**Background**

Builders of small packing and dispensing machines drive their horizontal axes by toothed belt from a 24 V cabinet. They need a compact brushless servo motor with built-in position feedback. Planned volume is 6,000 a year.

**Goals**

- 150 W: 0.5 N m continuously at 3,000 rpm, 1 N m for moments, in both directions.
- Cogging below 3% of rated torque.
- Three commutation signals, adjustable by at least 5 electrical degrees each way with the motor closed.
- 1,000 lines per turn as differential A, B and index. This unit must be replaceable without opening the motor.
- 10,000 h of running at 3,000 rpm.

**Constraints**

- The drive gives 24 V, 10 A continuous and 20 A peak, and 5 V at up to 200 mA. Its cables take a 2 x 2 plug of 6.2 mm pitch and a 2 x 8 plug of 4.2 mm pitch.
- The machine's plate has a 32 H7 hole and four M5 screws on a 50 mm circle, which reach at most 10 mm into the motor.
- The pulley has an 8 mm bore and a set screw. The shaft ends 40 mm from the plate.
- Belt pull is 90 N, 30 mm from the plate. Axial push toward the motor is 40 N.
- At most 90 mm across and 120 mm long behind the plate. A connector may reach 60 mm from the axis on one side; loose cables are free. Mass at most 1.5 kg.
- Dry, enclosed machine, 40 °C air, housing below 90 °C. The axis may coast when power fails.
- Factory cost at most 120 euros.
- The maker builds small electric motors. Tools must pay back within two years, and there is no labour for joining windings by hand.

---

### What the belt and the drive ask

At 3,000 rpm (314 rad/s), 0.5 N m is 157 W. The drive gives 10 A, so the motor must make at least 0.05 N m per ampere, and its back-EMF must still leave voltage in hand at 24 V. The belt pulls 90 N well outside the front bearing, which sizes the shaft. The axis may coast, so no brake is fitted.

### Choosing the layout

| Choice | Taken | Weighed against it | Why that loses |
|---|---|---|---|
| Torque | direct drive | smaller motor with 3:1 reduction | it turns at 9,000 rpm and adds backlash and a gear stage to the cost |
| Rotor | inside | outside | the windings sit on a centre post, away from the outer surface that cools them |
| Slots and poles | 12 and 8 | 9 and 8 | its magnetic pull is one-sided and loads the bearings |
| Housing | tube with two bells | one deep cast cup | 2° of draft over 48 mm is 1.7 mm a side to bore away |
| Commutation | own sensors on a board | extra tracks in the encoder | each encoder change would mean retiming the motor |
| Encoder | hollow shaft, on a spring tether | case bolted rigidly | its two bearings would fight the motor's two over any runout |

### Half a newton metre from ten amperes

The rotor is 39 mm across its band and the stack 25 mm long. Rated torque asks a shear of 0.5 / (2π x 0.0195² x 0.025) = 8.4 kPa in the gap, which is reasonable without a fan.

Each tooth carries ten turns of AWG 18 wire, and four coils in series make a phase of the star. The estimate is 0.051 N m/A when hot, still to be tested. Back-EMF at 3,000 rpm is then 0.051 x 314 = 16 V.

Two phases hold about 6.5 m of wire of 0.82 mm². That is 0.14 Ω cold and about 0.18 Ω hot, so 10 A costs 18 W and 1.8 V. About 6 V remain for commutation and the bridge.

A needle 2 mm wide winds the coils through slot mouths of 2.6 mm. Their 24 ends stand in slots of the rear insulator and pass straight into a ring-shaped phase board. The board makes every link and the star point, so nobody joins windings by hand.

### A quiet rotor

Eight neodymium arcs, 3 mm thick, are crowned to R9, so that the gap opens toward their edges. Cogging is estimated at 2% of rated torque, to be tested. Ribs on the core locate the magnets, adhesive holds them, and a 0.2 mm glass band guards them. At 3,000 rpm each 5.8 g magnet pulls outward with only about 10 N. The air gap over the band is 0.5 mm.

One key clocks both the core and the commutation ring.

### Carrying the belt

Two 608 bearings stand 63.5 mm apart, centre to centre. The belt acts 34.5 mm beyond the front one, which carries 90 x (63.5 + 34.5) / 63.5 = 139 N; the rear one carries 49 N. With the axial push, the front equivalent load is about 160 N. Against a rating of about 3.3 kN, that gives (3,300 / 160)³ million turns, or about 49,000 h.

The shaft is weakest at the circlip groove, 7.6 mm across and 31 mm from the belt. Bending there is 2,790 N mm / 43.1 mm³ = 65 MPa. A notch factor of 3 makes it 195 MPa; quenched and tempered 42CrMo4 bears about 500 MPa in rotating bending.

The front bearing is fixed both ways. The rear outer ring slides, and a wave washer presses it with 30 N, so the housing can grow with heat.

### Holding the stator when hot

The aluminium shell is shrunk on the steel stack. Warming by 80 K loses 11 x 10⁻⁶ x 64 x 80 = 0.056 mm of grip. The loosest pair has 0.049 mm as machined, and anodising adds about 0.012 mm. That leaves only 0.005 mm at 100 °C, which hangs on the film: its thickness must be fixed, or the laminations made larger, before release. A key also stops the stack turning.

The shell's wall is 8 mm, so M4 screws enter its ends with about 2 mm of metal on either side of the thread. Short screws at both ends replace through-bolts.

### Telling the drive where the rotor is

Three Hall latches stand 30° apart, which is 120 electrical degrees with four pole pairs. They face a separate eight-pole ring across 0.85 mm, because the main magnets begin 13 mm in from the board. The board's screw slots allow 2° each way, or 8 electrical degrees. A 2 mm key reaches the screws through holes in the rear bell.

The encoder is bought. Its hub is held by two set screws in the 8.3 mm gap behind the bell. The tether keeps the case from turning but gives way to runout, and its slotted feet set the index.

### Pieces and processes

| Piece | Material | Process | What it asks of the shape |
|---|---|---|---|
| Shell | 6061-T6 | turned tube, broached, anodised | keyway open at both ends |
| Bells | A380 | die-cast, turned, drilled, tapped | draft, and stock on the turned faces |
| Lamination | M400-50A | stamped | flat outline, 0.5 mm sheet |
| Slot liner | PET film | die-cut, folded | one strip |
| End insulator, lead clamp | PA6-GF30 V0 | moulded | draft; same piece used twice |
| Coil | copper | needle-wound | open lane in the slot |
| Phase and Hall boards | FR4 | etched, drilled | flat outline |
| Shaft | 42CrMo4 | turned, milled, ground | diameters step down from one collar |
| Rotor core | sintered steel | pressed, reamed, steam-treated | one section throughout |
| Sensor holder | PBT-GF30 V0 | moulded | pockets open along the pull |
| Tether | 301 spring steel | stamped, formed | 0.3 mm strip |

At 6,000 a year of each bell, die casting is chosen over milling from solid for cost. The shell needs no mould. Magnets, sensing ring, bearings, clips, encoder, connectors and screws are bought.

### Leads and plugs

Three 1.5 mm² leads run from the phase board through a ribbed clamp on the shell, so a tug does not reach the solder. They end in the 2 x 2 plug. Five Hall wires join the encoder's cable in a second sleeve and fill 14 ways of the 2 x 8 plug with its nine cores.

### Closing it up, and getting back in

1. Bond the stack, line the slots, fit the insulators, wind, solder on the phase board and varnish.
2. Build the rotor, and fix it in the front bell with its bearing and circlips.
3. Heat the shell to 170 °C and drop the stator in. Fit the clamp, the Hall board and the rear bell.
4. Bring in the rotor from the front. Its tail enters the rear bearing 12 mm before the magnets meet the stack, so they cannot pull it far aside.
5. Fit the encoder and tether, tightening the set screws last. Then fit the plugs and ties.

To change the encoder, loosen two set screws, take out two foot screws, cut the signal sleeve's ties and release the encoder's nine contacts from the shared plug. The bells stay closed.

### Check against the brief

| Target | Verdict |
|---|---|
| 0.5 N m at 3,000 rpm, 1 N m peak | to be tested; estimates are 0.51 N m at 10 A and 1.02 N m at 20 A, alike in both directions, a thin margin: 3 W of drag in iron and bearings would use it up, so work that out and lengthen the stack if it is more |
| Cogging below 3% | to be tested; estimated 2% |
| Commutation adjustment of 5° | met: 8 electrical degrees each way, motor closed |
| 1,000 lines, A, B, index; replaceable | met; the new encoder's nine cores must be fitted into the shared plug |
| 10,000 h | bearing fatigue met, about 49,000 h; grease and encoder to be tested |
| 5 V, 200 mA | met: 150 mA |
| Plugs | met: 2 x 2 at 6.2 mm pitch, 2 x 8 at 4.2 mm |
| Plate and pulley | met: 32 h7 pilot, M5 on 50 mm, 8 h6 shaft 40 mm long; screws 10 mm in end 2.5 mm short of the insulator |
| 90 N belt pull | met: 195 MPa at the groove with its notch, against about 500 MPa |
| 40 N push | met: held by the circlips, with 8 MPa on the shaft groove's shoulder, far below the steel's yield; it exceeds the 30 N preload, so the shaft can shift by the front bearing's end play and up to 0.1 mm in each clip's groove |
| 90 mm across, connector 60 mm | met: 80.1 mm over the label; plug corner at 51.5 mm |
| 120 mm long | met: 105.8 mm |
| 1.5 kg | met by estimate: 1.3 kg |
| Housing below 90 °C | to be tested; 18 W of copper loss with no fan is the main thermal risk. At a 50 K rise, 0.024 m² of surface sheds only about 14 W to still air, so the machine's plate must draw off the rest and the iron loss; ask the buyer what it can take, or add fins to the shell |
| Dry, enclosed place | met; the rear window leaves the board open, so the motor suits no other |
| Coasting allowed | met; nothing holds the shaft without power |
| 120 euros | not costed; cast bells, tube shell and phase board serve it. Payback of the tools within two years, or 12,000 motors, isn't shown either; both need quotes |

design.py (build123d, millimetres) builds the pieces and their assembly, and ends with product, the parts list, where each made piece names the folder of its shop programs. Its other words: bodies: what moves as one, the first standing still; joins: how the copies of a body hold; joints: a tree, each at 0 in the pose drawn; flexible: thin and springy; cables: drawn only; order: each copy with the way it comes from, and how far; show: about six seconds of the product at work; stands: false if it is held, hung or bolted down; mounted: what a wall, door or bench holds; in_place: wound, tied or threaded where it sits; yearly: how many are made in a year; spec: the ratings, loads, sizes and flows of such a product; drives: what moves each axis; tolerances: datums, sizes and fits that matter, by piece. Part 1 of 2:

FILE: design.py
"""Brushless servo motor, 24 V, 150 W: 12 slots, 8 poles, Hall board, and a hollow-shaft encoder on a spring tether."""

import math

from build123d import *


# Pieces are drawn with z along the shaft toward the output and x toward the rear bell's window. Stations count from the shell's rear face.
BODY_D = 80
CLOCK = 9
LEAD_IN = 0.5
EDGE = 0.3
STOCK = 0.5  # machining stock on the castings
OUTER_DRAFT, INNER_DRAFT, STEEP_DRAFT = 2, 2.5, 4
CAST_R, SMALL_R = 1, 0.8  # inside corners of the castings
PLATE = 3  # end wall of both bells
DRILL_POINT = 118
MOULD_PLAY = 0.2

# Screws: (major diameter, tap drill, clearance)
M3, M4, M5 = (3, 2.5, 3.2), (4, 3.3, 4.5), (5, 4.2, 5.5)
BOLT_R = 36
BOLT_ANGLES = (60, 180, 300)
BOLT_L = 12
RECESS_R, RECESS_FLARE = 4.8, 16

# Shell
SHELL_L = 48
STATOR_BORE, FRONT_BORE = 64, 62
STATOR_GRIP = 0.1  # shrunk on at 170 C; the loosest pair still grips when the shell runs at 100 C
SEAT_BAND, STATOR_BAND = (-0.021, 0.009), (-0.042, 0.042)  # the seat is 64 K7 before anodising; the die holds the laminations' rim
RELIEF_D, RELIEF_W = 64.6, 2  # at the stator's shoulder
BOLT_THREAD, BOLT_DRILLED = 10.5, 13.5
BOARD_THREAD, BOARD_DRILLED = 7.5, 10
KEY_W, KEY_L, KEY_TOP, KEY_ANGLE = 3, 25, 34.2, 120  # a DIN 6885 key clocks the stator to the Hall board
SPIGOT_H, SPIGOT_PLAY = 2.5, 0.06  # the play leaves room for the anodising

# Bearings: 608-2Z, 8 x 22 x 7, radial clearance C3
BEARING_ID, BEARING_OD, BEARING_W = 8, 22, 7
HUB_R = 14.5
LIP_D = 17.5
BORE_GROOVE_D, BORE_GROOVE_W, BORE_CLIP_T = 23, 1.1, 1  # DIN 472
SHAFT_GROOVE_D, SHAFT_GROOVE_W, SHAFT_CLIP_T = 7.6, 0.9, 0.8  # DIN 471
WAVE_H = 1.2
SHIM_ID, SHIM_T = 16, 0.3  # DIN 988; its thickness sets the preload

# Front bell, z = 0 on the shell
FRONT_L = 9.5
FRONT_FLOOR = 5.2  # under the screw heads
FLUTE_W, FLUTE_DEEP = 10, 2.5
PILOT_D, PILOT_H, PILOT_PLAY = 32, 2, 0.02  # pilot 32 h7
MOUNT_R, MOUNT_ANGLES, MOUNT_BOSS_R = 25, (45, 135, 225, 315), 5.3  # 4 x M5 on PCD 50, for screws that reach 10 in at most
FRONT_SEAT = 1.5  # inner face of the bearing
FRONT_HUB_END = -1.5
FRONT_PLAY = 0.005  # seat 22 H6; lip and circlip hold the outer ring
RING_R = 28.6  # inside of the spigot
RIB_W, RIB_H = 2.6, 5

# Rear bell, z = 0 on the shell
REAR_L = 18
REAR_WALL = 2.8
REAR_FLOOR = 3.3  # under the screw heads
SLOT_ANGLE, SLOT_DEEP = 49, 5.5  # the window's wide step, over the board
WINDOW_ANGLE, WINDOW_DEEP = 26.5, 13.5  # its deep step, round the header
ACCESS_R, ACCESS_D = 34.2, 4.4  # a 2 mm hexagon key goes straight through these to ease the board's screws for timing
BOSS_R, BOSS_ANGLE, LUG_ANGLE = 29.3, 12.5, 3.5
REAR_SEAT = -7  # inner face of the bearing
REAR_HUB_END = -4
REAR_FLOAT = 0.4  # from the bearing to the groove of the circlip that keeps it, its washer and its shim in the bell
REAR_GROOVE = REAR_SEAT + REAR_FLOAT
REAR_SHOULDER = REAR_SEAT - BEARING_W - WAVE_H - SHIM_T
REAR_PLAY = 0.02  # the outer ring slides
FOOT_BOSS_R, FOOT_BOSS_H = 4.5, 6
EXIT_ANGLE, EXIT_W, EXIT_DEEP = 249, 28.2, 8.5  # notch over the lead clamp

# Lead clamp: two like halves, screwed to the shell's rear face
LEAD_CLAMP_R, LEAD_CLAMP_L, LEAD_CLAMP_W, LEAD_CLAMP_T = 34, 8, 26, 3.2
LEAD_SCREW_Y, LEAD_SCREW_HOLE = 9.5, 3.4
LEAD_PITCH, LEAD_PLAY = 4, 0.1
BITE, BITE_X, BITE_W = 0.2, 1.6, 0.8  # two ribs in each groove sink this far into the lead's insulation

# Stator. The tooth's tip and root and the slot's back are measured from the axis.
SLOTS = 12
SHEET, SHEETS = 0.5, 50
STACK_L = SHEET * SHEETS
STACK_Z = 13
STATOR_OD, STATOR_ID = STATOR_BORE + STATOR_GRIP, 40
TOOTH_W, TOOTH_TIP, TOOTH_ROOT, SLOT_BACK, SLOT_MOUTH = 5.2, 20.9, 28.4, 28.9, 2.6
SLOT_R = 0.3
LINER_T, LINER_PLAY, LINER_LIP = 0.25, 0.05, 4.2  # polyester film, class B; its lips end under the tooth's shoe
LINED = LINER_PLAY + LINER_T
INSULATOR_R, INSULATOR_DRAFT, PLINTH = 30.5, 0.5, 1  # the liners stand out of the stack as high as the plinth
GUARD_X, GUARD_H, GUARD_W, CROWN_WALL = 20.1, 7, 8, 1.3
STUD_D, STUD_L, STUD_R, STUD_ANGLES, STUD_PLAY = 1.5, 2, 29.7, (60, 180, 300), 0.1  # the insulator's studs in the stack
WIRE_D, WIRE_PITCH = 1.1, 1.15  # AWG 18 over its enamel
INNER_TURNS, OUTER_TURNS = 6, 4  # finished coils leave a lane of 2.4 from the mouth to the slot's back, for a needle 2 wide
COIL_U = TOOTH_ROOT - LINED - WIRE_PITCH / 2
COIL_R1 = TOOTH_W / 2 + LINED + WIRE_PITCH / 2
COIL_R2 = COIL_R1 + WIRE_PITCH
CROSSOVER = 1
JOG_Z, JOG_R, JOG_ANGLE, JOG_L = 0.8, 1.65, 60, 0.3  # each end of a coil steps outward into its slot in the insulator's wall
TAIL_U = COIL_U + 2 * JOG_R * (1 - math.cos(math.radians(JOG_ANGLE))) + JOG_L * math.sin(math.radians(JOG_ANGLE))

# Phase board: the coils' stripped ends and the three leads are soldered into it
RING_IN, RING_OUT, RING_T = 19.5, 31.3, 1.6
TONGUE_R, TONGUE_ANGLE = 15.5, 24
LEAD_PAD_X, LEAD_HOLE = 17.8, 1.9
TAIL_HOLE, TAIL_PROUD = 1.3, 0.8
COIL_TAIL = GUARD_H + RING_T + TAIL_PROUD

# Rotor
POLES, AIR_GAP, BAND_T = 8, 0.5, 0.2
MAGNET_T, MAGNET_ANGLE, MAGNET_CROWN = 3, 38.5, 9  # crowned, so that the gap opens toward their edges: the rotor cogs with 2% of the rated torque
MAGNET_GLUE = 0.1  # toughened acrylic, with glass beads that set the line
GLUE = 0.04  # play of the sensing ring on its seat
MAGNET_R = STATOR_ID / 2 - AIR_GAP - BAND_T
CORE_R = MAGNET_R - MAGNET_T - MAGNET_GLUE
CORE_BORE, CORE_PLAY = 11, 0.03  # 11 H7; the core slides on over its key, and retaining compound fills the play
CORE_RIB_W, CORE_RIB_H, CORE_RIB_R = 1.7, 1, 0.2
CORE_HOLE_D, CORE_HOLE_R = 4.5, 11.2
SENSE_OD, SENSE_ID, SENSE_W, SENSE_Z = 24, 10, 5, 1
ROTOR_KEY_L, ROTOR_KEY_Z, ROTOR_KEY_TOP = 28, 13.5, 6.7  # one DIN 6885 key, in line with the flat, clocks both the core and the sensing ring
KEYWAY_W, KEYWAY_TOP = 3.05, 7

# Shaft
SHAFT_END = 97.5
OUTPUT_D = 7.995  # 8 h6
JOURNAL_D = 8.005  # 8 k5
TAIL_D, SHAFT_TAIL = 7.98, -44  # in the encoder
COLLAR_D, COLLAR_L = 13, 3
FLAT_L, FLAT_DEEP, FLAT_ANGLE = 20, 0.5, 225  # for the pulley's set screw

# Hall board and sensors
BOARD_T, BOARD_R, BOARD_ANGLE = 2, 39, 43
BOARD_IN, BOARD_MID, BOARD_MID_ANGLE = 11.5, 24, 66
BOARD_SCREW_R, BOARD_SCREW_ANGLE, TIMING = 35, 35, 2  # slots allow 8 electrical degrees each way
HALL_R, HALL_ANGLES = 13.6, (-30, 0, 30)  # 120 electrical degrees apart
HALL_W, HALL_T, HALL_H, HALL_Z, HALL_PITCH, HALL_HOLE = 4.1, 1.5, 3, 2, 1.27, 0.75  # TO-92 flat
HOLDER_IN, HOLDER_OUT, HOLDER_H, HOLDER_ANGLE = 12.7, 16, 5.5, 46
FLANGE_R, FLANGE_T, FLANGE_ANGLE = 18.5, 1.5, 60
PEG_D, PEG_R, PEG_ANGLE = 2, 16, 52
HEADER_WAYS, HEADER_PITCH, HEADER_HOLE = 8, 3, 1
HEADER_PINS, HEADER_BACK, HEADER_TOP, HEADER_W, HEADER_T = 24.5, 27, 41, 27, 7
HALL_PLUG_FOOT, HALL_PLUG_TOP, HALL_PLUG_W, HALL_PLUG_T = 30, 50, 24.6, 4

# Tether, z = 0 on the rear bell; x runs through its feet
TETHER_ANGLE = 35
TETHER_T, TETHER_BEND = 0.3, 1.2
TETHER_H, TETHER_RISE = 8.3, 3.9  # to the encoder's face, to the plate
TETHER_X, TETHER_Y, TETHER_CORNER, TETHER_HOLE = 37, 39, 9, 20
LEG_W, LEG_X = 15, 20.5
FOOT_R = 28
FOOT_ANGLE, FOOT_W, FOOT_SLOT = 13, 7.4, 4.3
LOOP_W, LOOP_Y, TAB_END = 14, 26, 15.5
TAB_SCREW_Y, TAB_HOLE, TAB_ACCESS = 19.5, 2.7, 5.5

# Encoder, z = 0 on its front face
ENCODER_Z = -REAR_L - TETHER_H
ENCODER_D, ENCODER_L, COVER_L, ENCODER_OPENING = 47.5, 22, 4.3, 13.3
COVER_SCREW_R, COVER_SCREW_ANGLES = 21.3, (135, 315)
OUTLET_Z, OUTLET_ANGLE, ENCODER_CABLE_D = -7.5, -4, 6.5
BRIDGE_R, BRIDGE_W, BRIDGE_H = 23, 22, 3.3
CASE_BORE, BASE_T, TUBE_D, TUBE_L = 43.5, 4, 21, 9
HUB_D, HUB_END, CLAMP_D, CLAMP_Z, CLAMP_L = 12, -20.5, 16, 3.5, 4.5
SET_SCREW_Z, SET_SCREW_ANGLES = 5.8, (45, 135)
SMALL_BEARING, SMALL_BEARING_Z = (12, 18, 4), (-0.7, -9)  # 6701
DISC_D, DISC_T, DISC_Z, TRACK_R = 36, 1, -11.5, 15.5
READER_Z, READER_T = -15.4, 1.2

# Labels: (length, width, angle of the middle, station)
LABEL_T = 0.1
SHELL_LABEL, ENCODER_LABEL = (78, 25, 4, 11), (40, 19, 121, -47.3)
HEADER_LABEL = (12, 6)

# Harness
PHASE_D, HALL_WIRE_D, CORE_WIRE_D = 2.5, 1.8, 1.7
WIRE_BEND = 6
CABLE_TIE_BUNDLE = 10.5  # diameter of the sleeves that it is drawn round
CABLE_TIE_W = 3.6  # strap width
CABLE_TIE_T = 1.2  # strap thickness
CABLE_TIE_HEAD_L = 6.4  # head length, along the strap
CABLE_TIE_HEAD_W = 6.2  # head width
CABLE_TIE_HEAD_H = 4.6  # head height, outward from the bundle
POWER_PITCH, POWER_L, POWER_NOSE, POWER_SILO = 6.2, 27, 12, 5.8  # pitch of the JST VL series
SIGNAL_PITCH, SIGNAL_COLUMNS, SIGNAL_L, SIGNAL_NOSE, SIGNAL_SILO = 4.2, 8, 19.6, 9, 3.7  # Mini-Fit Jr. receptacle
POWER_CONTACT, SIGNAL_CONTACT, CONTACT_WALL = 2.6, 1.8, 0.3
CONTACT_BACK, WIRE_IN = 1.2, 5  # a contact behind the mating face; a wire into its housing
PLUG_RIDGE = 0.6
POWER_WAYS = [(1, 1), (0, -1), (1, -1)]  # (column, row) of the loaded ways
HALL_WAYS = [(column, 1) for column in (4, 0, 6, 3, 2)]
ENCODER_WAYS = [(5, 1), *[(column, -1) for column in range(SIGNAL_COLUMNS)]]

BODY_R = BODY_D / 2
STACK_END = STACK_Z + STACK_L
FRONT_BEARING_Z = SHELL_L + FRONT_SEAT
REAR_BEARING_Z = REAR_SEAT - BEARING_W
HEADER_YS = [(k - (HEADER_WAYS - 1) / 2) * HEADER_PITCH for k in range(HEADER_WAYS)]
HEADER_MID = BOARD_T + HEADER_T / 2
BOARD_SCREW_ANGLES = (-BOARD_SCREW_ANGLE, BOARD_SCREW_ANGLE)
FOOT_ANGLES = (TETHER_ANGLE, TETHER_ANGLE + 180)
ON_FLOOR = (Align.CENTER, Align.CENTER, Align.MIN)
HANGING = (Align.CENTER, Align.CENTER, Align.MAX)


def tan(degrees):
    return math.tan(math.radians(degrees))


def polar(r, angle):
    return r * math.cos(math.radians(angle)), r * math.sin(math.radians(angle))


def around(r, angles, z=0):
    return [Location((*polar(r, a), z), (0, 0, a)) for a in angles]


def outline(corners, plane=Plane.XY):
    """A sketch through corners (x, y); a third number rounds that corner."""
    with BuildSketch(plane) as flat:
        Polygon(*[c[:2] for c in corners], align=None)
        for c in corners:
            if len(c) > 2:
                fillet(flat.vertices().sort_by_distance(c[:2])[0], c[2])
    return flat.sketch


def section(corners):
    """A half section (radius, z) to revolve."""
    return outline(corners, Plane.XZ)


def strip(x0, x1, wide):
    return outline([(x0, -wide / 2), (x1, -wide / 2), (x1, wide / 2), (x0, wide / 2)])


def sector(r0, r1, half, middle=0, corner=0):
    """A piece of a ring, half degrees to each side of middle."""
    ends = [middle - half, middle, middle + half]
    with BuildSketch() as flat:
        with BuildLine():
            ThreePointArc(*[polar(r0, a) for a in ends])
            ThreePointArc(*[polar(r1, a) for a in ends])
            for a in ends[::2]:
                Line(polar(r0, a), polar(r1, a))
        make_face()
        if corner:
            fillet(flat.vertices(), corner)
    return flat.sketch


def arc_slot(r, half, width, middle=0):
    with BuildSketch() as flat:
        with BuildLine(mode=Mode.PRIVATE) as path:
            CenterArc((0, 0), r, middle - half, 2 * half)
        SlotArc(path.edges()[0], width)
    return flat.sketch


def drafted(sketch, z0, z1, angle, end_r=0):
    """Each face of the sketch raised or sunk from z0 to z1, narrowing as it goes, with its far edges rounded."""
    way, bodies = (0, 0, math.copysign(1, z1 - z0)), []
    for face in sketch.faces():
        with BuildPart() as body:
            extrude(Pos(0, 0, z0) * face, amount=abs(z1 - z0), dir=way)
            draft(body.faces().filter_by(lambda f: abs(f.normal_at().Z) < 0.5), Plane((0, 0, z0), z_dir=way), angle)
            if end_r:
                fillet(body.faces().sort_by(Axis((0, 0, 0), way))[-1].edges(), end_r)
        bodies.append(body.part)
    return bodies


def tapped_hole(size, thread, drilled):
    """A blind tapped hole from z = 0 down, with its chamfer and the drill's point."""
    major, core = size[0] / 2, size[1] / 2
    with BuildPart() as hole:
        revolve(section([(0, 0), (major + 0.2, 0), (major, -0.2), (major, -thread), (core, -thread), (core, -drilled), (0, -drilled - core / tan(DRILL_POINT / 2))]), Axis.Z)
    return hole.part


def recess():
    """The flared notch round a bell's screw head, on +x."""
    apex, far = BOLT_R - RECESS_R / math.sin(math.radians(RECESS_FLARE)), BODY_R + 3
    return outline([(apex, 0, RECESS_R), (far, -(far - apex) * tan(RECESS_FLARE)), (far, (far - apex) * tan(RECESS_FLARE))])


# Housing


def lead_screws(z=0):
    return [Rot(0, 0, EXIT_ANGLE) * Pos(LEAD_CLAMP_R, y, z) for y in (-LEAD_SCREW_Y, LEAD_SCREW_Y)]


def make_shell():
    bore, front = STATOR_BORE / 2, FRONT_BORE / 2
    with BuildPart() as shell:
        revolve(section([
            (bore + LEAD_IN, 0), (BODY_R - EDGE, 0), (BODY_R, EDGE), (BODY_R, SHELL_L - EDGE), (BODY_R - EDGE, SHELL_L), (front + LEAD_IN, SHELL_L),
            (front, SHELL_L - LEAD_IN), (front, STACK_END), (RELIEF_D / 2, STACK_END), (RELIEF_D / 2, STACK_END - RELIEF_W), (bore, STACK_END - RELIEF_W), (bore, LEAD_IN)]), Axis.Z)
        with Locations(Rot(0, 0, KEY_ANGLE)):
            Box(KEY_TOP, KEYWAY_W, SHELL_L, align=(Align.MIN, Align.CENTER, Align.MIN), mode=Mode.SUBTRACT)  # sliding keyway, 3 D10 once anodised
        bolt_hole, small_hole = tapped_hole(M4, BOLT_THREAD, BOLT_DRILLED), tapped_hole(M3, BOARD_THREAD, BOARD_DRILLED)
        with Locations(*around(BOLT_R, BOLT_ANGLES, SHELL_L)):
            add(bolt_hole, mode=Mode.SUBTRACT)
        with Locations(*around(BOLT_R, BOLT_ANGLES)):
            add(bolt_hole, rotation=(180, 0, 0), mode=Mode.SUBTRACT)
        with Locations(*around(BOARD_SCREW_R, BOARD_SCREW_ANGLES)):
            add(small_hole, rotation=(180, 0, 0), mode=Mode.SUBTRACT)
        with Locations(*lead_screws()):
            add(small_hole, rotation=(180, 0, 0), mode=Mode.SUBTRACT)  # for the lead clamp
    return shell.part


def front_bell_skin():
    """The die casting's outside, from the parting to the pilot."""
    face, rim, pilot = FRONT_L + STOCK, BODY_R + STOCK, PILOT_D / 2 + STOCK
    flute = BODY_R - FLUTE_DEEP
    with BuildPart() as skin:
        revolve(section([
            (0, -STOCK), (rim + (face + STOCK) * tan(OUTER_DRAFT), -STOCK), (rim, face, STOCK),
            (pilot + PILOT_H * tan(OUTER_DRAFT), face, CAST_R), (pilot, face + PILOT_H, STOCK), (0, face + PILOT_H)]), Axis.Z)
        with Locations(*around(0, BOLT_ANGLES)):
            add(drafted(recess(), face, FRONT_FLOOR, OUTER_DRAFT, SMALL_R), mode=Mode.SUBTRACT)
        add(drafted(outline([(flute, FLUTE_W / 2 - FLUTE_DEEP / 2, 2), (flute, FLUTE_DEEP / 2 - FLUTE_W / 2, 2),
                             (flute + 2 * FLUTE_DEEP, -FLUTE_W / 2 - FLUTE_DEEP / 2), (flute + 2 * FLUTE_DEEP, FLUTE_W / 2 + FLUTE_DEEP / 2)]),
                    face, -2 * STOCK, OUTER_DRAFT), mode=Mode.SUBTRACT)
    return skin.part


def front_bell_casting():
    """Spigot, bearing hub, ribs, bosses and the pockets between them."""
    floor, top, slope = FRONT_L - PLATE, FRONT_L + STOCK + PILOT_H, tan(INNER_DRAFT)
    spigot, spigot_end, hub_end, web = FRONT_BORE / 2 + STOCK, -SPIGOT_H - STOCK, FRONT_HUB_END - STOCK, STOCK
    seat, lip = BEARING_OD / 2 - STOCK / 2, LIP_D / 2 - STOCK / 2
    seat_end = FRONT_SEAT + BEARING_W - STOCK
    with BuildSketch() as inner:
        Circle(RING_R - 2 * CAST_R * slope)
        Circle(HUB_R + 2 * CAST_R * slope, mode=Mode.SUBTRACT)
        with Locations(*around(MOUNT_R, MOUNT_ANGLES)):
            Circle(MOUNT_BOSS_R, mode=Mode.SUBTRACT)
            Rectangle(MOUNT_R, RIB_W, align=(Align.MAX, Align.CENTER), mode=Mode.SUBTRACT)
        fillet(inner.vertices(), 2 * CAST_R)
    with BuildSketch() as outer:
        Circle(BODY_R - PLATE + STOCK)
        Circle(spigot + STOCK, mode=Mode.SUBTRACT)
        with Locations(*around(BOLT_R, BOLT_ANGLES)):
            Rectangle(4 * RECESS_R, 2 * (RECESS_R + PLATE), mode=Mode.SUBTRACT)
        with Locations((BODY_R - FLUTE_DEEP - PLATE + 1 + 2 * BODY_R, 0)):  # the wall gives way behind the flute
            Circle(2 * BODY_R, mode=Mode.SUBTRACT)
        fillet(outer.vertices(), 2 * CAST_R)
    with BuildPart() as bell:
        add(front_bell_skin())
        revolve(section([(0, -STOCK), (spigot + SPIGOT_H * slope, -STOCK), (spigot, spigot_end), (0, spigot_end)]), Axis.Z)
        revolve(section([
            (0, spigot_end), (RING_R + (web - spigot_end) * slope, spigot_end), (RING_R, web), (HUB_R, web), (HUB_R - (web - hub_end) * slope, hub_end),
            (seat, hub_end), (seat - (seat_end - hub_end) * slope, seat_end, SMALL_R), (lip, seat_end), (lip - (top - seat_end) * tan(STEEP_DRAFT), top), (0, top)]),
            Axis.Z, mode=Mode.SUBTRACT)
        add(drafted(inner.sketch, web, floor, STEEP_DRAFT, CAST_R), mode=Mode.SUBTRACT)
        add(drafted(outer.sketch, -STOCK, floor, STEEP_DRAFT, CAST_R), mode=Mode.SUBTRACT)
        with Locations(*around(MOUNT_R, MOUNT_ANGLES, web)):  # cored leads for the tapped holes
            Cone(M5[1] / 2 - 0.1, M5[1] / 2 - 0.6, FRONT_L + STOCK - web, align=ON_FLOOR, mode=Mode.SUBTRACT)
    return bell.part


def make_front_bell():
    pilot, spigot, seat, lip = (PILOT_D - PILOT_PLAY) / 2, (FRONT_BORE - SPIGOT_PLAY) / 2, (BEARING_OD + FRONT_PLAY) / 2, LIP_D / 2
    top, groove = FRONT_L + PILOT_H, FRONT_SEAT - BORE_GROOVE_W
    with BuildPart() as bell:
        add(front_bell_casting())
        revolve(section([  # what the lathe leaves
            (seat + LEAD_IN, FRONT_HUB_END), (HUB_R + 2, FRONT_HUB_END), (HUB_R + 2, -SPIGOT_H), (spigot - LEAD_IN, -SPIGOT_H), (spigot, LEAD_IN - SPIGOT_H), (spigot, 0),
            (BODY_R - EDGE, 0), (BODY_R, EDGE), (BODY_R, FRONT_L - EDGE), (BODY_R - EDGE, FRONT_L), (pilot, FRONT_L), (pilot, top - LEAD_IN), (pilot - LEAD_IN, top),
            (lip, top), (lip, FRONT_SEAT + BEARING_W), (seat, FRONT_SEAT + BEARING_W), (seat, FRONT_SEAT), (BORE_GROOVE_D / 2, FRONT_SEAT), (BORE_GROOVE_D / 2, groove),
            (seat, groove), (seat, FRONT_HUB_END + LEAD_IN)]), Axis.Z, mode=Mode.INTERSECT)
        with Locations(*around(BOLT_R, BOLT_ANGLES)):
            Hole(M4[2] / 2)
        with Locations(*around(MOUNT_R, MOUNT_ANGLES, FRONT_L)):
            Hole(M5[0] / 2)
            Cone(M5[0] / 2, M5[0] / 2 + 0.2, 0.2, align=HANGING, mode=Mode.SUBTRACT)
    return bell.part


def rear_bell_skin():
    """The die casting's outside, from the parting to the back."""
    slope = tan(OUTER_DRAFT)
    with BuildPart() as skin:
        revolve(section([(0, STOCK), (BODY_R + STOCK * slope, STOCK), (BODY_R - REAR_L * slope, -REAR_L), (0, -REAR_L)]), Axis.Z)
        with Locations(*around(0, BOLT_ANGLES)):
            add(drafted(recess(), -REAR_L, -REAR_FLOOR, OUTER_DRAFT, STOCK), mode=Mode.SUBTRACT)
        barrel = skin.faces().filter_by(GeomType.CONE).sort_by(SortBy.AREA)[-1]
        fillet(barrel.edges().filter_by(lambda e: -REAR_L + 1 < e.center().Z < 1 - REAR_FLOOR and e.geom_type != GeomType.LINE), 1.2)
        fillet(skin.faces().sort_by(Axis.Z)[0].edges(), SMALL_R)
    return skin.part


def stud(r, z0, z1, top_r=0):
    """A drafted boss that stands on a floor at z0, with a fillet at its root."""
    foot = r + (z1 - z0) * tan(INNER_DRAFT)
    with BuildPart() as body:
        revolve(section([(0, z0 - 1), (foot + 1.5 * CAST_R, z0 - 1), (foot + 1.5 * CAST_R, z0), (foot, z0, CAST_R), (r, z1, top_r) if top_r else (r, z1), (0, z1)]), Axis.Z)
    return body.part


def rib(x0, x1, floor):
    """A drafted rib along x, rounded at its root and its crest."""
    root = RIB_W / 2 + RIB_H * tan(STEEP_DRAFT) / 2
    side = [(root + CAST_R, floor - 1), (root + CAST_R, floor), (root, floor, SMALL_R), (root - RIB_H * tan(STEEP_DRAFT), floor + RIB_H, SMALL_R)]
    with BuildPart() as body:
        extrude(outline(side + [(-y, *rest) for y, *rest in reversed(side)], Plane.YZ.offset(x0)), amount=x1 - x0, dir=(1, 0, 0))
    return body.part


def rear_bell_hollow():
    """What the die's core leaves free: the room round hub, ribs and bosses, the window, and the notch for the leads."""
    floor, slope, hub_end = PLATE - REAR_L, tan(INNER_DRAFT), REAR_HUB_END + STOCK
    seat, lip = BEARING_OD / 2 - STOCK / 2, LIP_D / 2 - STOCK / 2
    with BuildSketch() as room:
        Circle(BODY_R - REAR_WALL)
        for angle in BOLT_ANGLES:
            add(sector(BOSS_R, BODY_R, BOSS_ANGLE, angle), mode=Mode.SUBTRACT)
        fillet(room.vertices(), 2 * CAST_R)
    with BuildPart() as hollow:
        add(drafted(room.sketch, STOCK, floor, INNER_DRAFT, CAST_R))
        add(stud(HUB_R, floor, hub_end), mode=Mode.SUBTRACT)  # bearing hub
        with Locations(*around(0, BOLT_ANGLES)):
            add(rib(HUB_R - 1, BOSS_R + 0.5, floor), mode=Mode.SUBTRACT)
        with Locations(*around(FOOT_R, FOOT_ANGLES)):
            add(stud(FOOT_BOSS_R, floor, FOOT_BOSS_H - REAR_L, STOCK), mode=Mode.SUBTRACT)  # for the tether's screws
        revolve(section([
            (0, hub_end), (seat, hub_end), (seat - (hub_end - REAR_SHOULDER) * slope, REAR_SHOULDER + STOCK, SMALL_R), (lip, REAR_SHOULDER + STOCK),
            (lip - PLATE * tan(STEEP_DRAFT), -REAR_L), (0, -REAR_L)]), Axis.Z)
        add(drafted(sector(BOSS_R - 3, BODY_R + 3, SLOT_ANGLE, corner=2), 2 * STOCK, -SLOT_DEEP, STEEP_DRAFT, SMALL_R))
        add(drafted(sector(BOLT_R - 3, BODY_R + 3, WINDOW_ANGLE, corner=2), STOCK - SLOT_DEEP, -WINDOW_DEEP, STEEP_DRAFT, SMALL_R))
        with Locations(*around(ACCESS_R, BOARD_SCREW_ANGLES, -REAR_L)):
            Cone(ACCESS_D / 2, ACCESS_D / 2 + 0.35, FOOT_BOSS_H + STOCK, align=ON_FLOOR)
        with Locations(Rot(0, 0, EXIT_ANGLE)):
            add(drafted(strip(BOSS_R, BODY_R + 3, EXIT_W), 2 * STOCK, -EXIT_DEEP, STEEP_DRAFT, SMALL_R))  # over the lead clamp
    return hollow.part


def rear_bell_lugs():
    """Three lugs centre the bell in the shell; each points between the two soldered ends of a coil."""
    return [drafted(sector(BOSS_R + 0.1, STATOR_BORE / 2 + STOCK, LUG_ANGLE, angle, SMALL_R), STOCK, SPIGOT_H + STOCK, STEEP_DRAFT)[0] for angle in BOLT_ANGLES]


def rear_bell_casting():
    with BuildPart() as bell:
        add(rear_bell_skin())
        add(rear_bell_hollow(), mode=Mode.SUBTRACT)
        add(rear_bell_lugs())
    return bell.part


def make_rear_bell():
    spigot, seat, lip = (STATOR_BORE - SPIGOT_PLAY) / 2, (BEARING_OD + REAR_PLAY) / 2, LIP_D / 2
    groove_end = REAR_GROOVE + BORE_GROOVE_W
    with BuildPart() as bell:
        add(rear_bell_casting())
        revolve(section([  # what the lathe leaves
            (lip, -REAR_L - 1), (BODY_R + 1, -REAR_L - 1), (BODY_R + 1, 0), (spigot, 0), (spigot, SPIGOT_H - LEAD_IN), (spigot - LEAD_IN, SPIGOT_H), (HUB_R + 2, SPIGOT_H),
            (HUB_R + 2, REAR_HUB_END), (seat + LEAD_IN, REAR_HUB_END), (seat, REAR_HUB_END - LEAD_IN), (seat, groove_end), (BORE_GROOVE_D / 2, groove_end),
            (BORE_GROOVE_D / 2, REAR_GROOVE), (seat, REAR_GROOVE), (seat, REAR_SHOULDER), (lip, REAR_SHOULDER)]), Axis.Z, mode=Mode.INTERSECT)
        with Locations(*around(BOLT_R, BOLT_ANGLES)):
            Hole(M4[2] / 2)
        with Locations(*around(FOOT_R, FOOT_ANGLES, -REAR_L)):
            Cylinder(M4[0] / 2, FOOT_BOSS_H, align=ON_FLOOR, mode=Mode.SUBTRACT)
            Cone(M4[0] / 2 + 0.2, M4[0] / 2, 0.2, align=ON_FLOOR, mode=Mode.SUBTRACT)
    return bell.part


def lead_grooves():
    """The ways of the three leads along x, about z = 0: flared at both mouths, with two ribs."""
    r, end = (PHASE_D + LEAD_PLAY) / 2, LEAD_CLAMP_L / 2
    crest = PHASE_D / 2 - BITE
    half = [(BITE_X - BITE_W, r), (BITE_X - BITE_W / 2, crest), (BITE_X + BITE_W / 2, crest), (BITE_X + BITE_W, r), (end - LEAD_IN, r), (end, r + EDGE), (end, 0)]
    with BuildPart() as groove:
        revolve(outline([(-x, y) for x, y in reversed(half)] + half), Axis.X)
    return [Pos(0, k * LEAD_PITCH) * groove.part for k in (-1, 0, 1)]


def make_lead_clamp():
    """z = 0 meets the other half, and x runs along the leads."""
    with BuildSketch() as plan:
        RectangleRounded(LEAD_CLAMP_L, LEAD_CLAMP_W, 1.5)
    with BuildPart() as clamp:
        add(drafted(plan.sketch, 0, LEAD_CLAMP_T, 1))
        add(lead_grooves(), mode=Mode.SUBTRACT)
        with GridLocations(0, 2 * LEAD_SCREW_Y, 1, 2):
            Hole(LEAD_SCREW_HOLE / 2)
    return clamp.part


# Stator


def slot_side(inset):
    """Corners of half a slot, on the +y side of the tooth on +x, from the mouth to the back."""
    half = math.radians(180 / SLOTS)
    tip, root, flank = TOOTH_TIP + inset, TOOTH_ROOT - inset, TOOTH_W / 2 + inset
    return [(tip, tip * math.tan(half) - SLOT_MOUTH / 2 / math.cos(half)), (tip, flank), (root, flank), (root, (SLOT_BACK - inset - root * math.cos(half)) / math.sin(half))]


def slot_corners(inset):
    """Both sides of a slot that lies on +x."""
    side = [tuple(Vector(p).rotate(Axis.Z, -180 / SLOTS))[:2] for p in slot_side(inset)]
    return side + [(x, -y) for x, y in reversed(side)]


def slot_punch():
    """A slot with its mouth, which runs into the bore."""
    mouth = STATOR_ID / 2 - 1
    return [(mouth, -SLOT_MOUTH / 2), *[(x, y, SLOT_R) for x, y in slot_corners(0)], (mouth, SLOT_MOUTH / 2)]


def key_notch():
    floor, half, rim = KEY_TOP - KEY_W - 0.1, KEY_W / 2 + 0.02, STATOR_OD / 2 + 0.4
    return [(floor, -half, SLOT_R), (rim, -half), (rim, half), (floor, half, SLOT_R)]


TOOTH_ANGLES = [k * 360 / SLOTS for k in range(SLOTS)]
SLOT_ANGLES = [a + 180 / SLOTS for a in TOOTH_ANGLES]


def make_lamination():
    with BuildPart() as lamination:
        with BuildSketch():
            Circle(STATOR_OD / 2)
            Circle(STATOR_ID / 2, mode=Mode.SUBTRACT)
            with Locations(*around(0, SLOT_ANGLES)):
                add(outline(slot_punch()), mode=Mode.SUBTRACT)
            with Locations(Rot(0, 0, KEY_ANGLE)):
                add(outline(key_notch()), mode=Mode.SUBTRACT)
            with Locations(*around(STUD_R, STUD_ANGLES)):
                Circle((STUD_D + STUD_PLAY) / 2, mode=Mode.SUBTRACT)
        extrude(amount=SHEET)
    return lamination.part


def liner_corners(inset):
    """One face of a slot liner, from lip to lip."""
    x, y = tuple(Vector(TOOTH_TIP + inset, LINER_LIP).rotate(Axis.Z, -180 / SLOTS))[:2]
    return [(x, y), *slot_corners(inset)[1:-1], (x, -y)]


def make_slot_liner():
    """Lines the slot that lies on +x, and leaves its mouth open."""
    rounded = lambda side, r: [side[0], *[(*p, r) for p in side[1:-1]], side[-1]]
    with BuildPart() as liner:
        extrude(outline(rounded(liner_corners(LINER_PLAY), 2 * LINER_T) + rounded(liner_corners(LINED)[::-1], LINER_T)), amount=STACK_L + 2 * PLINTH, dir=(0, 0, 1))
    return liner.part


def half_round(r, x0, x1):
    """Lies on the insulator's plinth, along a tooth."""
    with BuildPart() as body:
        revolve(outline([(x0, 0), (x1, 0), (x1, r), (x0, r)], Plane.XY.offset(PLINTH)), Axis((0, 0, PLINTH), (1, 0, 0)), 180)
    return body.part


def crown_hollow():
    """The crown that the wire bends over is cored from below."""
    r, x0, x1 = TOOTH_W / 2 + LINED - CROWN_WALL, TOOTH_TIP + LINED, TOOTH_ROOT - LINED
    with BuildPart() as hollow:
        add(half_round(r, x0, x1))
        extrude(strip(x0, x1, 2 * r), amount=PLINTH, dir=(0, 0, 1))
    return hollow.part


def yoke_ring(inset):
    backs = [tuple(Vector(p).rotate(Axis.Z, a))[:2] for a in SLOT_ANGLES for p in slot_corners(inset)[3:5]]
    with BuildSketch() as flat:
        Circle(INSULATOR_R)
        add(outline(backs), mode=Mode.SUBTRACT)
    return flat.sketch


def tail_places():
    """Where the start and the finish of each coil stand, seen from the rear."""
    return [[Rot(0, 0, a) * Pos(TAIL_U, -coil_path()[end][1]) for end in (0, -1)] for a in TOOTH_ANGLES]


def make_insulator():
    """z = 0 lies on the stack's end. Crowns, guards and wall cover the liners' ends; the wall's slots hold the coils' ends for the phase board."""
    with BuildSketch() as wall:
        add(yoke_ring(LINED))
        with Locations(*[place for pair in tail_places() for place in pair]):
            Rectangle(2 * (INSULATOR_R - COIL_U), WIRE_PITCH, mode=Mode.SUBTRACT)
    with BuildPart() as bobbin:
        extrude(strip(GUARD_X, TOOTH_ROOT + LINED, TOOTH_W), amount=PLINTH, dir=(0, 0, 1))
        add(half_round(TOOTH_W / 2 + LINED, TOOTH_TIP, TOOTH_ROOT))
        add(drafted(strip(GUARD_X, TOOTH_TIP + LINED, GUARD_W), PLINTH, GUARD_H, INSULATOR_DRAFT))
        add(crown_hollow(), mode=Mode.SUBTRACT)
    with BuildPart() as insulator:
        extrude(yoke_ring(0), amount=PLINTH, dir=(0, 0, 1))
        add(drafted(wall.sketch, PLINTH, GUARD_H, INSULATOR_DRAFT))
        with Locations(*around(0, TOOTH_ANGLES)):
            add(bobbin.part)
        with Locations(*around(STUD_R, STUD_ANGLES)):
            Cylinder(STUD_D / 2, STUD_L, align=HANGING)
        chamfer(insulator.faces().group_by(Axis.Z)[0].edges(), EDGE)
    return insulator.part


def coil_path():
    """Where the wire lies along the slots, as (x, y): one layer from the yoke to the shoe, then a shorter one back to the yoke, where the slot is wide."""
    inner = [(-k * WIRE_PITCH, side * COIL_R1) for k in range(INNER_TURNS) for side in (1, -1)]
    outer = [(-k * WIRE_PITCH, side * COIL_R2) for k in reversed(range(OUTER_TURNS)) for side in (1, -1)]
    return inner + outer


def coil_stations():
    """z of each straight's start and end. The change of layer stands out further, over the turns below it."""
    rear = lambda k: -PLINTH - (CROSSOVER if k == 2 * INNER_TURNS - 1 else 0)
    turns = [-JOG_Z, *[rear(k) if k % 2 else STACK_L + PLINTH for k in range(len(coil_path()) - 1)], -JOG_Z]
    return list(zip(turns, turns[1:]))


def coil_tail(y):
    """An end of the wire, from the last straight out to its tip."""
    with BuildLine(Plane.XZ.offset(-y)) as tail:
        out = JernArc((0, -JOG_Z), (0, -1), JOG_R, JOG_ANGLE)
        across = PolarLine(out @ 1, JOG_L, JOG_ANGLE - 90)
        up = JernArc(across @ 1, across % 1, JOG_R, -JOG_ANGLE)
        Line(up @ 1, (TAIL_U - COIL_U, -COIL_TAIL))
    return tail.line


def make_coil():
    runs = list(zip(coil_path(), coil_stations()))
    tails = [coil_tail(coil_path()[end][1]) for end in (0, -1)]
    with BuildPart() as coil:
        with BuildLine() as wire:
            add(tails)
            for k, (p, (z0, z1)) in enumerate(runs):
                Line((*p, z0), (*p, z1))
                if k + 1 < len(runs):
                    TangentArc((*p, z1), (*runs[k + 1][0], z1), tangent=(0, 0, z1 - z0))
        with BuildSketch(Plane.XY.offset(-COIL_TAIL)):
            with Locations((TAIL_U - COIL_U, COIL_R1)):
                Circle(WIRE_D / 2)
        sweep(path=wire.wire())
    return coil.part


def ring_outline():
    """Seen from the rear. Its tongue takes the leads inside the guards, clear of the coils."""
    with BuildSketch() as flat:
        Circle(RING_OUT)
        Circle(RING_IN, mode=Mode.SUBTRACT)
        add(sector(TONGUE_R, RING_IN + 1, TONGUE_ANGLE, -EXIT_ANGLE))
        fillet(flat.vertices().filter_by(lambda v: math.hypot(v.X, v.Y) < RING_IN + 0.1 and v.Y > 1), 1.2)
    return flat.sketch


def lead_pads():
    return [Rot(0, 0, -EXIT_ANGLE) * Pos(LEAD_PAD_X, -k * LEAD_PITCH) for k in (-1, 0, 1)]


def make_phase_board():
    """z = 0 lies on the rear insulator's wall and guards."""
    with BuildPart() as board:
        extrude(ring_outline(), amount=RING_T, dir=(0, 0, 1))
        with Locations(*[place for pair in tail_places() for place in pair]):
            Hole(TAIL_HOLE / 2)
        with Locations(*lead_pads()):
            Hole(LEAD_HOLE / 2)
    return board.part


def make_key(long=KEY_L):
    with BuildPart() as key:
        with BuildSketch(Plane.YZ):
            SlotOverall(long, KEY_W, rotation=90)
        extrude(amount=-KEY_W)
    return key.part


# Rotor

POLE_ANGLES = [k * 360 / POLES for k in range(POLES)]
CORE_HOLE_ANGLES = POLE_ANGLES[::2]


def shaft_steps():
    """(diameter, from, to) along the shaft."""
    groove = FRONT_BEARING_Z + BEARING_W
    return [
        (TAIL_D, SHAFT_TAIL, REAR_BEARING_Z - 1), (JOURNAL_D, REAR_BEARING_Z - 1, REAR_SEAT), (SENSE_ID - GLUE, REAR_SEAT, SENSE_Z + SENSE_W),
        (CORE_BORE - CORE_PLAY, SENSE_Z + SENSE_W, STACK_END), (COLLAR_D, STACK_END, STACK_END + COLLAR_L), (CORE_BORE, STACK_END + COLLAR_L, FRONT_BEARING_Z),
        (JOURNAL_D, FRONT_BEARING_Z, groove), (SHAFT_GROOVE_D, groove, groove + SHAFT_GROOVE_W), (OUTPUT_D, groove + SHAFT_GROOVE_W, SHAFT_END)]


def make_shaft():
    with BuildPart() as shaft:
        revolve(section([(0, SHAFT_TAIL), *[(d / 2, z) for d, z0, z1 in shaft_steps() for z in (z0, z1)], (0, SHAFT_END)]), Axis.Z)
        circles = lambda z: shaft.edges().filter_by(GeomType.CIRCLE).filter_by_position(Axis.Z, z - 0.01, z + 0.01).sort_by(SortBy.RADIUS)
        chamfer([circles(z)[-1] for z in (SHAFT_TAIL, SHAFT_END)], LEAD_IN)
        chamfer([circles(z)[-1] for z in (REAR_SEAT, SENSE_Z + SENSE_W, FRONT_BEARING_Z)], EDGE)
        with Locations(*around(OUTPUT_D / 2 - FLAT_DEEP, [FLAT_ANGLE], SHAFT_END)):
            Box(OUTPUT_D, OUTPUT_D, FLAT_L, align=(Align.MIN, Align.CENTER, Align.MAX), mode=Mode.SUBTRACT)
        with Locations(*around(ROTOR_KEY_TOP, [FLAT_ANGLE], ROTOR_KEY_Z)):
            add(make_key(ROTOR_KEY_L), mode=Mode.SUBTRACT)  # keyseat
    return shaft.part


def keyway():
    """In the core and the sensing ring, under the middle of a north pole."""
    return Rot(0, 0, FLAT_ANGLE) * outline([(0, -KEYWAY_W / 2), (KEYWAY_TOP, -KEYWAY_W / 2, EDGE), (KEYWAY_TOP, KEYWAY_W / 2, EDGE), (0, KEYWAY_W / 2)])


def core_outline():
    """Ribs between the poles locate the magnets."""
    with BuildSketch() as flat:
        Circle(CORE_R)
        with Locations(*around(CORE_R, [a + 180 / POLES for a in POLE_ANGLES])):
            RectangleRounded(2 * CORE_RIB_H, CORE_RIB_W, EDGE)
        fillet(flat.vertices().filter_by(lambda v: abs(math.hypot(v.X, v.Y) - CORE_R) < 0.01 and abs(v.Y) > 1), CORE_RIB_R)
    return flat.sketch


def make_rotor_core():
    """Back iron of copper steel (FC-0208), steam-treated to seal its pores; the holes take the balancing putty."""
    with BuildPart() as core:
        extrude(core_outline(), amount=STACK_L)
        Hole(CORE_BORE / 2)
        chamfer(core.edges().filter_by(GeomType.CIRCLE).filter_by(lambda e: abs(e.radius - CORE_BORE / 2) < 0.01), LEAD_IN)
        with Locations(*around(CORE_HOLE_R, CORE_HOLE_ANGLES)):
            Hole(CORE_HOLE_D / 2)
        extrude(keyway(), amount=STACK_L, dir=(0, 0, 1), mode=Mode.SUBTRACT)
    return core.part


def make_magnet():
    with BuildPart() as magnet:
        with BuildSketch():
            add(sector(MAGNET_R - MAGNET_T, STATOR_ID / 2, MAGNET_ANGLE / 2))
            with Locations((MAGNET_R - MAGNET_CROWN, 0)):
                Circle(MAGNET_CROWN, mode=Mode.INTERSECT)
        extrude(amount=STACK_L, dir=(0, 0, 1))
    return magnet.part


def band_outline(more):
    """Taut from crown to crown."""
    corner = MAGNET_R - MAGNET_CROWN + (MAGNET_CROWN + more) / math.cos(math.pi / POLES)
    return outline([(*polar(corner, a), MAGNET_CROWN + more) for a in POLE_ANGLES])


def make_rotor_band():
    """Glass tape, wound on under tension and cured. It holds the magnets down, and guards them on their way into the stator."""
    with BuildPart() as band:
        with BuildSketch():
            add(band_outline(BAND_T))
            add(band_outline(0), mode=Mode.SUBTRACT)
        extrude(amount=STACK_L, dir=(0, 0, 1))
    return band.part


def ring(outside, inside, high):
    with BuildPart() as body:
        Cylinder(outside / 2, high, align=ON_FLOOR)
        Hole(inside / 2)
    return body.part


def make_sensing_ring():
    """Its keyway lines its poles up with the main magnets."""
    with BuildPart() as body:
        add(ring(SENSE_OD, SENSE_ID, SENSE_W))
        chamfer(body.edges().filter_by(GeomType.CIRCLE), EDGE / 2)
        extrude(keyway(), amount=SENSE_W, dir=(0, 0, 1), mode=Mode.SUBTRACT)
    return body.part


# Bearings and their rings


def ball_track(bore, outside):
    """Radius of the inner ring's land, of the balls' circle, and of a ball."""
    depth = outside - bore
    return bore / 2 + 0.16 * depth, (bore + outside) / 4, 0.14 * depth


def make_inner_ring(bore=BEARING_ID, outside=BEARING_OD, wide=BEARING_W):
    land, track, ball = ball_track(bore, outside)
    with BuildPart() as body:
        add(ring(2 * land, bore, wide))
        chamfer(body.edges().filter_by(GeomType.CIRCLE).sort_by(SortBy.RADIUS)[:2], EDGE)
        with Locations((0, 0, wide / 2)):
            Torus(track, ball + 0.03, mode=Mode.SUBTRACT)
    return body.part


def make_outer_ring(bore=BEARING_ID, outside=BEARING_OD, wide=BEARING_W):
    """With its two shields and its balls, which are drawn as one ring."""
    (land, track, ball), r = ball_track(bore, outside), outside / 2
    lip, rim = land + 0.05, 2 * track - land
    with BuildPart() as body:
        revolve(section([(lip, EDGE), (rim, EDGE), (rim, 0), (r, 0, EDGE), (r, wide, EDGE), (rim, wide), (rim, wide - EDGE), (lip, wide - EDGE),
                         (lip, wide - 2 * EDGE), (rim, wide - 2 * EDGE), (rim, 2 * EDGE), (lip, 2 * EDGE)]), Axis.Z)
        with Locations((0, 0, wide / 2)):
            Torus(track, ball)
    return body.part


def make_wave_washer(outside=21.6, inside=17.8, sheet=0.3):
    """Three waves, at its working height, where it presses with 30 N; 1.8 high when free."""
    wave = (WAVE_H - sheet) / 2
    rim = lambda r: Edge.make_spline([(*polar(r, a), wave + wave * math.cos(math.radians(3 * a))) for a in range(0, 360, 10)], periodic=True)
    with BuildPart() as washer:
        extrude(Face.make_surface_from_curves(rim(inside / 2), rim(outside / 2)), amount=sheet, dir=(0, 0, 1))
    return washer.part


def make_shim():
    return ring(BEARING_OD - 0.2, SHIM_ID, SHIM_T)


def make_bore_circlip(lug=4.2, wide=2.5, hole=2, gap=5.1):
    outer = BORE_GROOVE_D / 2
    reach, across = outer - lug + hole, gap / 2 + hole
    turn = math.asin(across / reach)
    with BuildPart() as clip:
        with BuildSketch() as flat:
            Circle(outer + wide)
            with Locations((0, -0.2 * wide)):
                Circle(outer - 0.8 * wide, mode=Mode.SUBTRACT)
            with Locations(Rot(0, 0, math.degrees(turn))):
                with Locations((-gap / 4, -outer)):
                    Rectangle(2 * hole + gap / 2, 2 * lug)
            mirror(about=Plane.YZ)
            Circle(outer, mode=Mode.INTERSECT)
            Rectangle(gap, 2 * outer, align=(Align.CENTER, Align.MAX), mode=Mode.SUBTRACT)
            fillet(flat.vertices(), 0.2 * wide)
            with Locations(*[(side * across, -reach * math.cos(turn)) for side in (-1, 1)]):
                Circle(hole / 2, mode=Mode.SUBTRACT)
        extrude(amount=BORE_CLIP_T)
    return clip.part


def make_shaft_circlip(lug=3.2, wide=1.5, hole=1.2, lug_w=2.4, gap=1.8):
    inner, across = SHAFT_GROOVE_D / 2, (gap + lug_w) / 2
    with BuildPart() as clip:
        with BuildSketch() as flat:
            with Locations((0, 0.2 * wide)):
                Circle(inner + 0.8 * wide)
            with Locations((-across, -0.6 * inner), (across, -0.6 * inner)):
                Rectangle(lug_w, inner + lug, align=(Align.CENTER, Align.MAX))
            Circle(inner + lug, mode=Mode.INTERSECT)
            Circle(inner, mode=Mode.SUBTRACT)
            Rectangle(gap, inner + 2 * lug, align=(Align.CENTER, Align.MAX), mode=Mode.SUBTRACT)
            fillet(flat.vertices(), 0.15 * wide)
            down = math.sqrt((inner + lug - hole) ** 2 - across**2)
            with Locations((-across, -down), (across, -down)):
                Circle(hole / 2, mode=Mode.SUBTRACT)
        extrude(amount=SHAFT_CLIP_T)
    return clip.part


# Hall board


def board_outline():
    """The board with its timing slots. It is drawn as it is assembled: top face up, which is toward the rear bell."""
    with BuildSketch() as flat:
        add(sector(BOARD_IN, BOARD_R, BOARD_ANGLE))
        add(sector(BOARD_IN, BOARD_MID, BOARD_MID_ANGLE))
        fillet(flat.vertices().filter_by(lambda v: min(abs(abs(math.degrees(math.atan2(v.Y, v.X))) - a) for a in (BOARD_ANGLE, BOARD_MID_ANGLE)) < 0.1), 1.2)
        for angle in BOARD_SCREW_ANGLES:
            add(arc_slot(BOARD_SCREW_R, TIMING, M3[2], angle), mode=Mode.SUBTRACT)
    return flat.sketch


def make_hall_board():
    with BuildPart() as board:
        extrude(board_outline(), amount=BOARD_T, dir=(0, 0, 1))
        with Locations(*[(HEADER_PINS, y) for y in HEADER_YS]):
            Hole(HEADER_HOLE / 2)
        with Locations(*around(HALL_R, HALL_ANGLES)):
            with GridLocations(0, HALL_PITCH, 1, 3):
                Hole(HALL_HOLE / 2)
        with Locations(*around(PEG_R, (-PEG_ANGLE, PEG_ANGLE))):
            Hole(PEG_D / 2)
    return board.part


def make_sensor_holder():
    """Three pockets keep the sensors upright and 30 degrees apart; z = 0 lies on the board."""
    with BuildPart() as holder:
        add(drafted(sector(HOLDER_IN - 0.1, FLANGE_R, FLANGE_ANGLE, corner=1), 0, FLANGE_T, 1))
        add(drafted(sector(HOLDER_IN, HOLDER_OUT, HOLDER_ANGLE, corner=0.6), FLANGE_T, HOLDER_H, 1))
        with Locations(*around(0, HALL_ANGLES)):
            add(drafted(strip(HOLDER_IN - 2, HALL_R + (HALL_T + MOULD_PLAY) / 2, HALL_W + 2 * MOULD_PLAY), HOLDER_H, HALL_Z, 1), mode=Mode.SUBTRACT)
            add(drafted(strip(HOLDER_IN - 2, HALL_R + 0.4, 2 * HALL_PITCH + 0.8), HALL_Z, 0, 1), mode=Mode.SUBTRACT)  # way for the leads
        with Locations(*around(PEG_R, (-PEG_ANGLE, PEG_ANGLE))):
            Cylinder((PEG_D - MOULD_PLAY) / 2, BOARD_T, align=HANGING)
        chamfer(holder.faces().group_by(Axis.Z)[0].edges(), EDGE)
    return holder.part


def make_hall_sensor():
    """Its marked face looks along -x, at the sensing ring."""
    with BuildPart() as sensor:
        Box(HALL_T, HALL_W, HALL_H, align=ON_FLOOR)
        chamfer(sensor.edges().filter_by(Axis.Z).group_by(Axis.X)[0], 0.6)
        with GridLocations(0, HALL_PITCH, 1, 3):
            Box(0.4, 0.4, HALL_Z + BOARD_T + 1, align=HANGING)
    return sensor.part

def make_header():
    """Shrouded and angled; z = 0 lies on the board and x = 0 on its row of pins."""
    back, top, foot, pin = HEADER_BACK - HEADER_PINS, HEADER_TOP - HEADER_PINS, HALL_PLUG_FOOT - HEADER_PINS, 0.64
    with BuildPart() as header:
        with Locations((back, 0, 0)):
            Box(top - back, HEADER_W, HEADER_T, align=(Align.MIN, Align.CENTER, Align.MIN))
        chamfer(header.faces().sort_by(Axis.X)[-1].edges(), EDGE)
        with Locations((foot, 0, HEADER_T / 2)):
            Box(top, HALL_PLUG_W + 0.2, HALL_PLUG_T + 0.2, align=(Align.MIN, Align.CENTER, Align.CENTER), mode=Mode.SUBTRACT)
        with Locations((top - 3, 0, HEADER_T / 2)):  # mouth for the plug's latch
            Box(top, 10, HEADER_T, align=(Align.MIN, Align.CENTER, Align.MIN), mode=Mode.SUBTRACT)
        with Locations((top - 5, 0, HEADER_T / 2)):  # window that its hook drops into
            Box(2.5, 6, HEADER_T, align=(Align.MAX, Align.CENTER, Align.MIN), mode=Mode.SUBTRACT)
        with Locations(*[(0, y, HEADER_T / 2 + pin / 2) for y in HEADER_YS]):
            Box(pin, pin, HEADER_T / 2 + pin / 2 + BOARD_T + 0.9, align=HANGING)
            Box(foot + 5, pin, pin, align=(Align.MIN, Align.CENTER, Align.MAX))
    return header.part


def make_hall_plug():
    """x = 0 is its mating face; the latch lies on +z."""
    long, mouth = HALL_PLUG_TOP - HALL_PLUG_FOOT, HEADER_TOP - HALL_PLUG_FOOT
    with BuildPart() as plug:
        Box(long, HALL_PLUG_W, HALL_PLUG_T, align=(Align.MIN, Align.CENTER, Align.CENTER))
        face, roof = HALL_PLUG_T / 2, HEADER_T / 2 + 0.1
        lever = [(mouth - 1, face), (mouth + 1, face), (mouth + 1, roof), (long - 2, roof), (long - 2, roof + 2.2, 0.4), (long - 4, roof + 2.2, 0.4), (long - 5, roof + 1), (mouth - 1, roof + 1)]
        extrude(outline(lever, Plane.XZ), amount=4.5, both=True)
        hook = [(mouth, roof), (mouth, roof + 1), (mouth - 7.4, roof + 1), (mouth - 7.4, roof), (mouth - 5.8, roof - 0.7), (mouth - 5.1, roof - 0.7), (mouth - 5.1, roof)]
        extrude(outline(hook, Plane.XZ), amount=2.5, both=True)
        with Locations(*[(0, y, 0) for y in HEADER_YS]):
            Box(6, 0.7, 0.7, align=(Align.MIN, Align.CENTER, Align.CENTER), mode=Mode.SUBTRACT)
        with Locations(*[(long, y, 0) for y in HEADER_YS]):
            Box(5, 2.3, 2.6, align=(Align.MAX, Align.CENTER, Align.CENTER), mode=Mode.SUBTRACT)
    return plug.part


# Tether and encoder

LOOP_R = (TETHER_H - TETHER_RISE) / 2 - TETHER_T
LEG_BEND_X = LEG_X - TETHER_T - TETHER_BEND  # the plate is flat up to here
FOOT_X = LEG_X + TETHER_BEND  # and the foot from here on
LOOP_BEND_Y = LOOP_Y - TETHER_T - LOOP_R


def tether_plate():
    with BuildSketch() as flat:
        RectangleRounded(TETHER_X, TETHER_Y, TETHER_CORNER)
        Rectangle(2 * LEG_BEND_X, LEG_W)
        Rectangle(LOOP_W, 2 * LOOP_BEND_Y)
        Circle(TETHER_HOLE / 2, mode=Mode.SUBTRACT)
        with GridLocations(0, 2 * TAB_SCREW_Y, 1, 2):
            Circle(TAB_ACCESS / 2, mode=Mode.SUBTRACT)  # the tab's screw goes in through here
    return flat.sketch


def tether_foot():
    """Its slot lets the index pulse be timed."""
    with BuildSketch() as flat:
        add(arc_slot(FOOT_R, FOOT_ANGLE, FOOT_W))
        with Locations((FOOT_X, 0)):
            Rectangle(FOOT_R - FOOT_X - 1, LEG_W, align=(Align.MIN, Align.CENTER))
        add(arc_slot(FOOT_R, FOOT_ANGLE, FOOT_SLOT), mode=Mode.SUBTRACT)
    return flat.sketch


def tether_tab():
    with BuildSketch() as flat:
        add(outline([(-LOOP_W / 2, LOOP_BEND_Y), (-LOOP_W / 2, TAB_END, 2), (LOOP_W / 2, TAB_END, 2), (LOOP_W / 2, LOOP_BEND_Y)]))
        with Locations((0, TAB_SCREW_Y)):
            Circle(TAB_HOLE / 2, mode=Mode.SUBTRACT)
    return flat.sketch


def make_tether():
    """z = 0 lies on the rear bell and +z points at the encoder."""
    t, top, small, large = TETHER_T, TETHER_RISE + TETHER_T, TETHER_BEND, TETHER_BEND + TETHER_T
    with BuildPart() as arms:
        extrude(tether_foot(), amount=t, dir=(0, 0, 1))
        leg = [(LEG_BEND_X - 0.4, top), (LEG_X, top, large), (LEG_X, t, small), (FOOT_X + 0.4, t), (FOOT_X + 0.4, 0), (LEG_X - t, 0, large), (LEG_X - t, TETHER_RISE, small), (LEG_BEND_X - 0.4, TETHER_RISE)]
        extrude(outline(leg, Plane.XZ), amount=LEG_W / 2, both=True)
    with BuildPart() as loop:
        extrude(Pos(0, 0, TETHER_H) * tether_tab(), amount=t, dir=(0, 0, -1))
        with BuildSketch(Plane.YZ):
            with Locations((LOOP_BEND_Y, top + LOOP_R)):
                add(sector(LOOP_R, LOOP_R + t, 90))
        extrude(amount=LOOP_W / 2, both=True)
    with BuildPart() as tether:
        extrude(Pos(0, 0, TETHER_RISE) * tether_plate(), amount=t, dir=(0, 0, 1))
        with PolarLocations(0, 2):
            add([arms.part, loop.part])
    return tether.part


def make_encoder_base():
    """Brass; x runs through the tether's feet. Its tube carries the encoder's own bearings."""
    with BuildPart() as base:
        with BuildSketch():
            Circle(BRIDGE_R)
            Rectangle(2 * BRIDGE_R, BRIDGE_W, mode=Mode.INTERSECT)
        extrude(amount=BRIDGE_H)
        Cylinder(CASE_BORE / 2, BASE_T, align=HANGING)
        Cylinder(TUBE_D / 2, TUBE_L, align=HANGING)
        Hole(SMALL_BEARING[1] / 2)
        with GridLocations(0, 2 * TAB_SCREW_Y, 1, 2):
            Hole(1.25)
    return base.part


def make_encoder_case():
    long = ENCODER_L - COVER_L
    with BuildPart() as case:
        Cylinder(ENCODER_D / 2, long, align=HANGING)
        chamfer(case.edges().filter_by(GeomType.CIRCLE), EDGE / 2)
        Hole(CASE_BORE / 2)
        with Locations(*around(COVER_SCREW_R, COVER_SCREW_ANGLES, -BASE_T)):
            Cylinder(2, long - BASE_T, align=HANGING)
        with Locations(*around(COVER_SCREW_R, COVER_SCREW_ANGLES, -long)):
            Cylinder(0.8, 6, align=ON_FLOOR, mode=Mode.SUBTRACT)
        with Locations(Location((0, 0, OUTLET_Z), (0, 0, OUTLET_ANGLE)) * Rot(0, 90, 0)):
            Cylinder(ENCODER_CABLE_D / 2 + 0.1, ENCODER_D, align=ON_FLOOR, mode=Mode.SUBTRACT)
        with Locations(Location((0, 0, OUTLET_Z), (0, 0, OUTLET_ANGLE)) * Pos(ENCODER_D / 2, ENCODER_CABLE_D / 2 - 0.2, 0)):  # seam of the outlet
            Box(1.4, 0.3, 7, align=HANGING, mode=Mode.SUBTRACT)
    return case.part


def make_encoder_cover():
    with BuildPart() as cover:
        Cylinder(ENCODER_D / 2, COVER_L, align=ON_FLOOR)
        fillet(cover.edges().sort_by(Axis.Z)[0], EDGE)
        chamfer(cover.faces().sort_by(Axis.Z)[-1].edges(), EDGE / 2)
        with Locations((0, 0, 1.2)):
            Cylinder(COVER_SCREW_R - 2.5, COVER_L, align=ON_FLOOR, mode=Mode.SUBTRACT)
        Hole(ENCODER_OPENING / 2)
        with Locations(*around(COVER_SCREW_R, COVER_SCREW_ANGLES)):
            Hole(0.9)
            Cylinder(1.65, COVER_L - 1.2, align=ON_FLOOR, mode=Mode.SUBTRACT)
    return cover.part
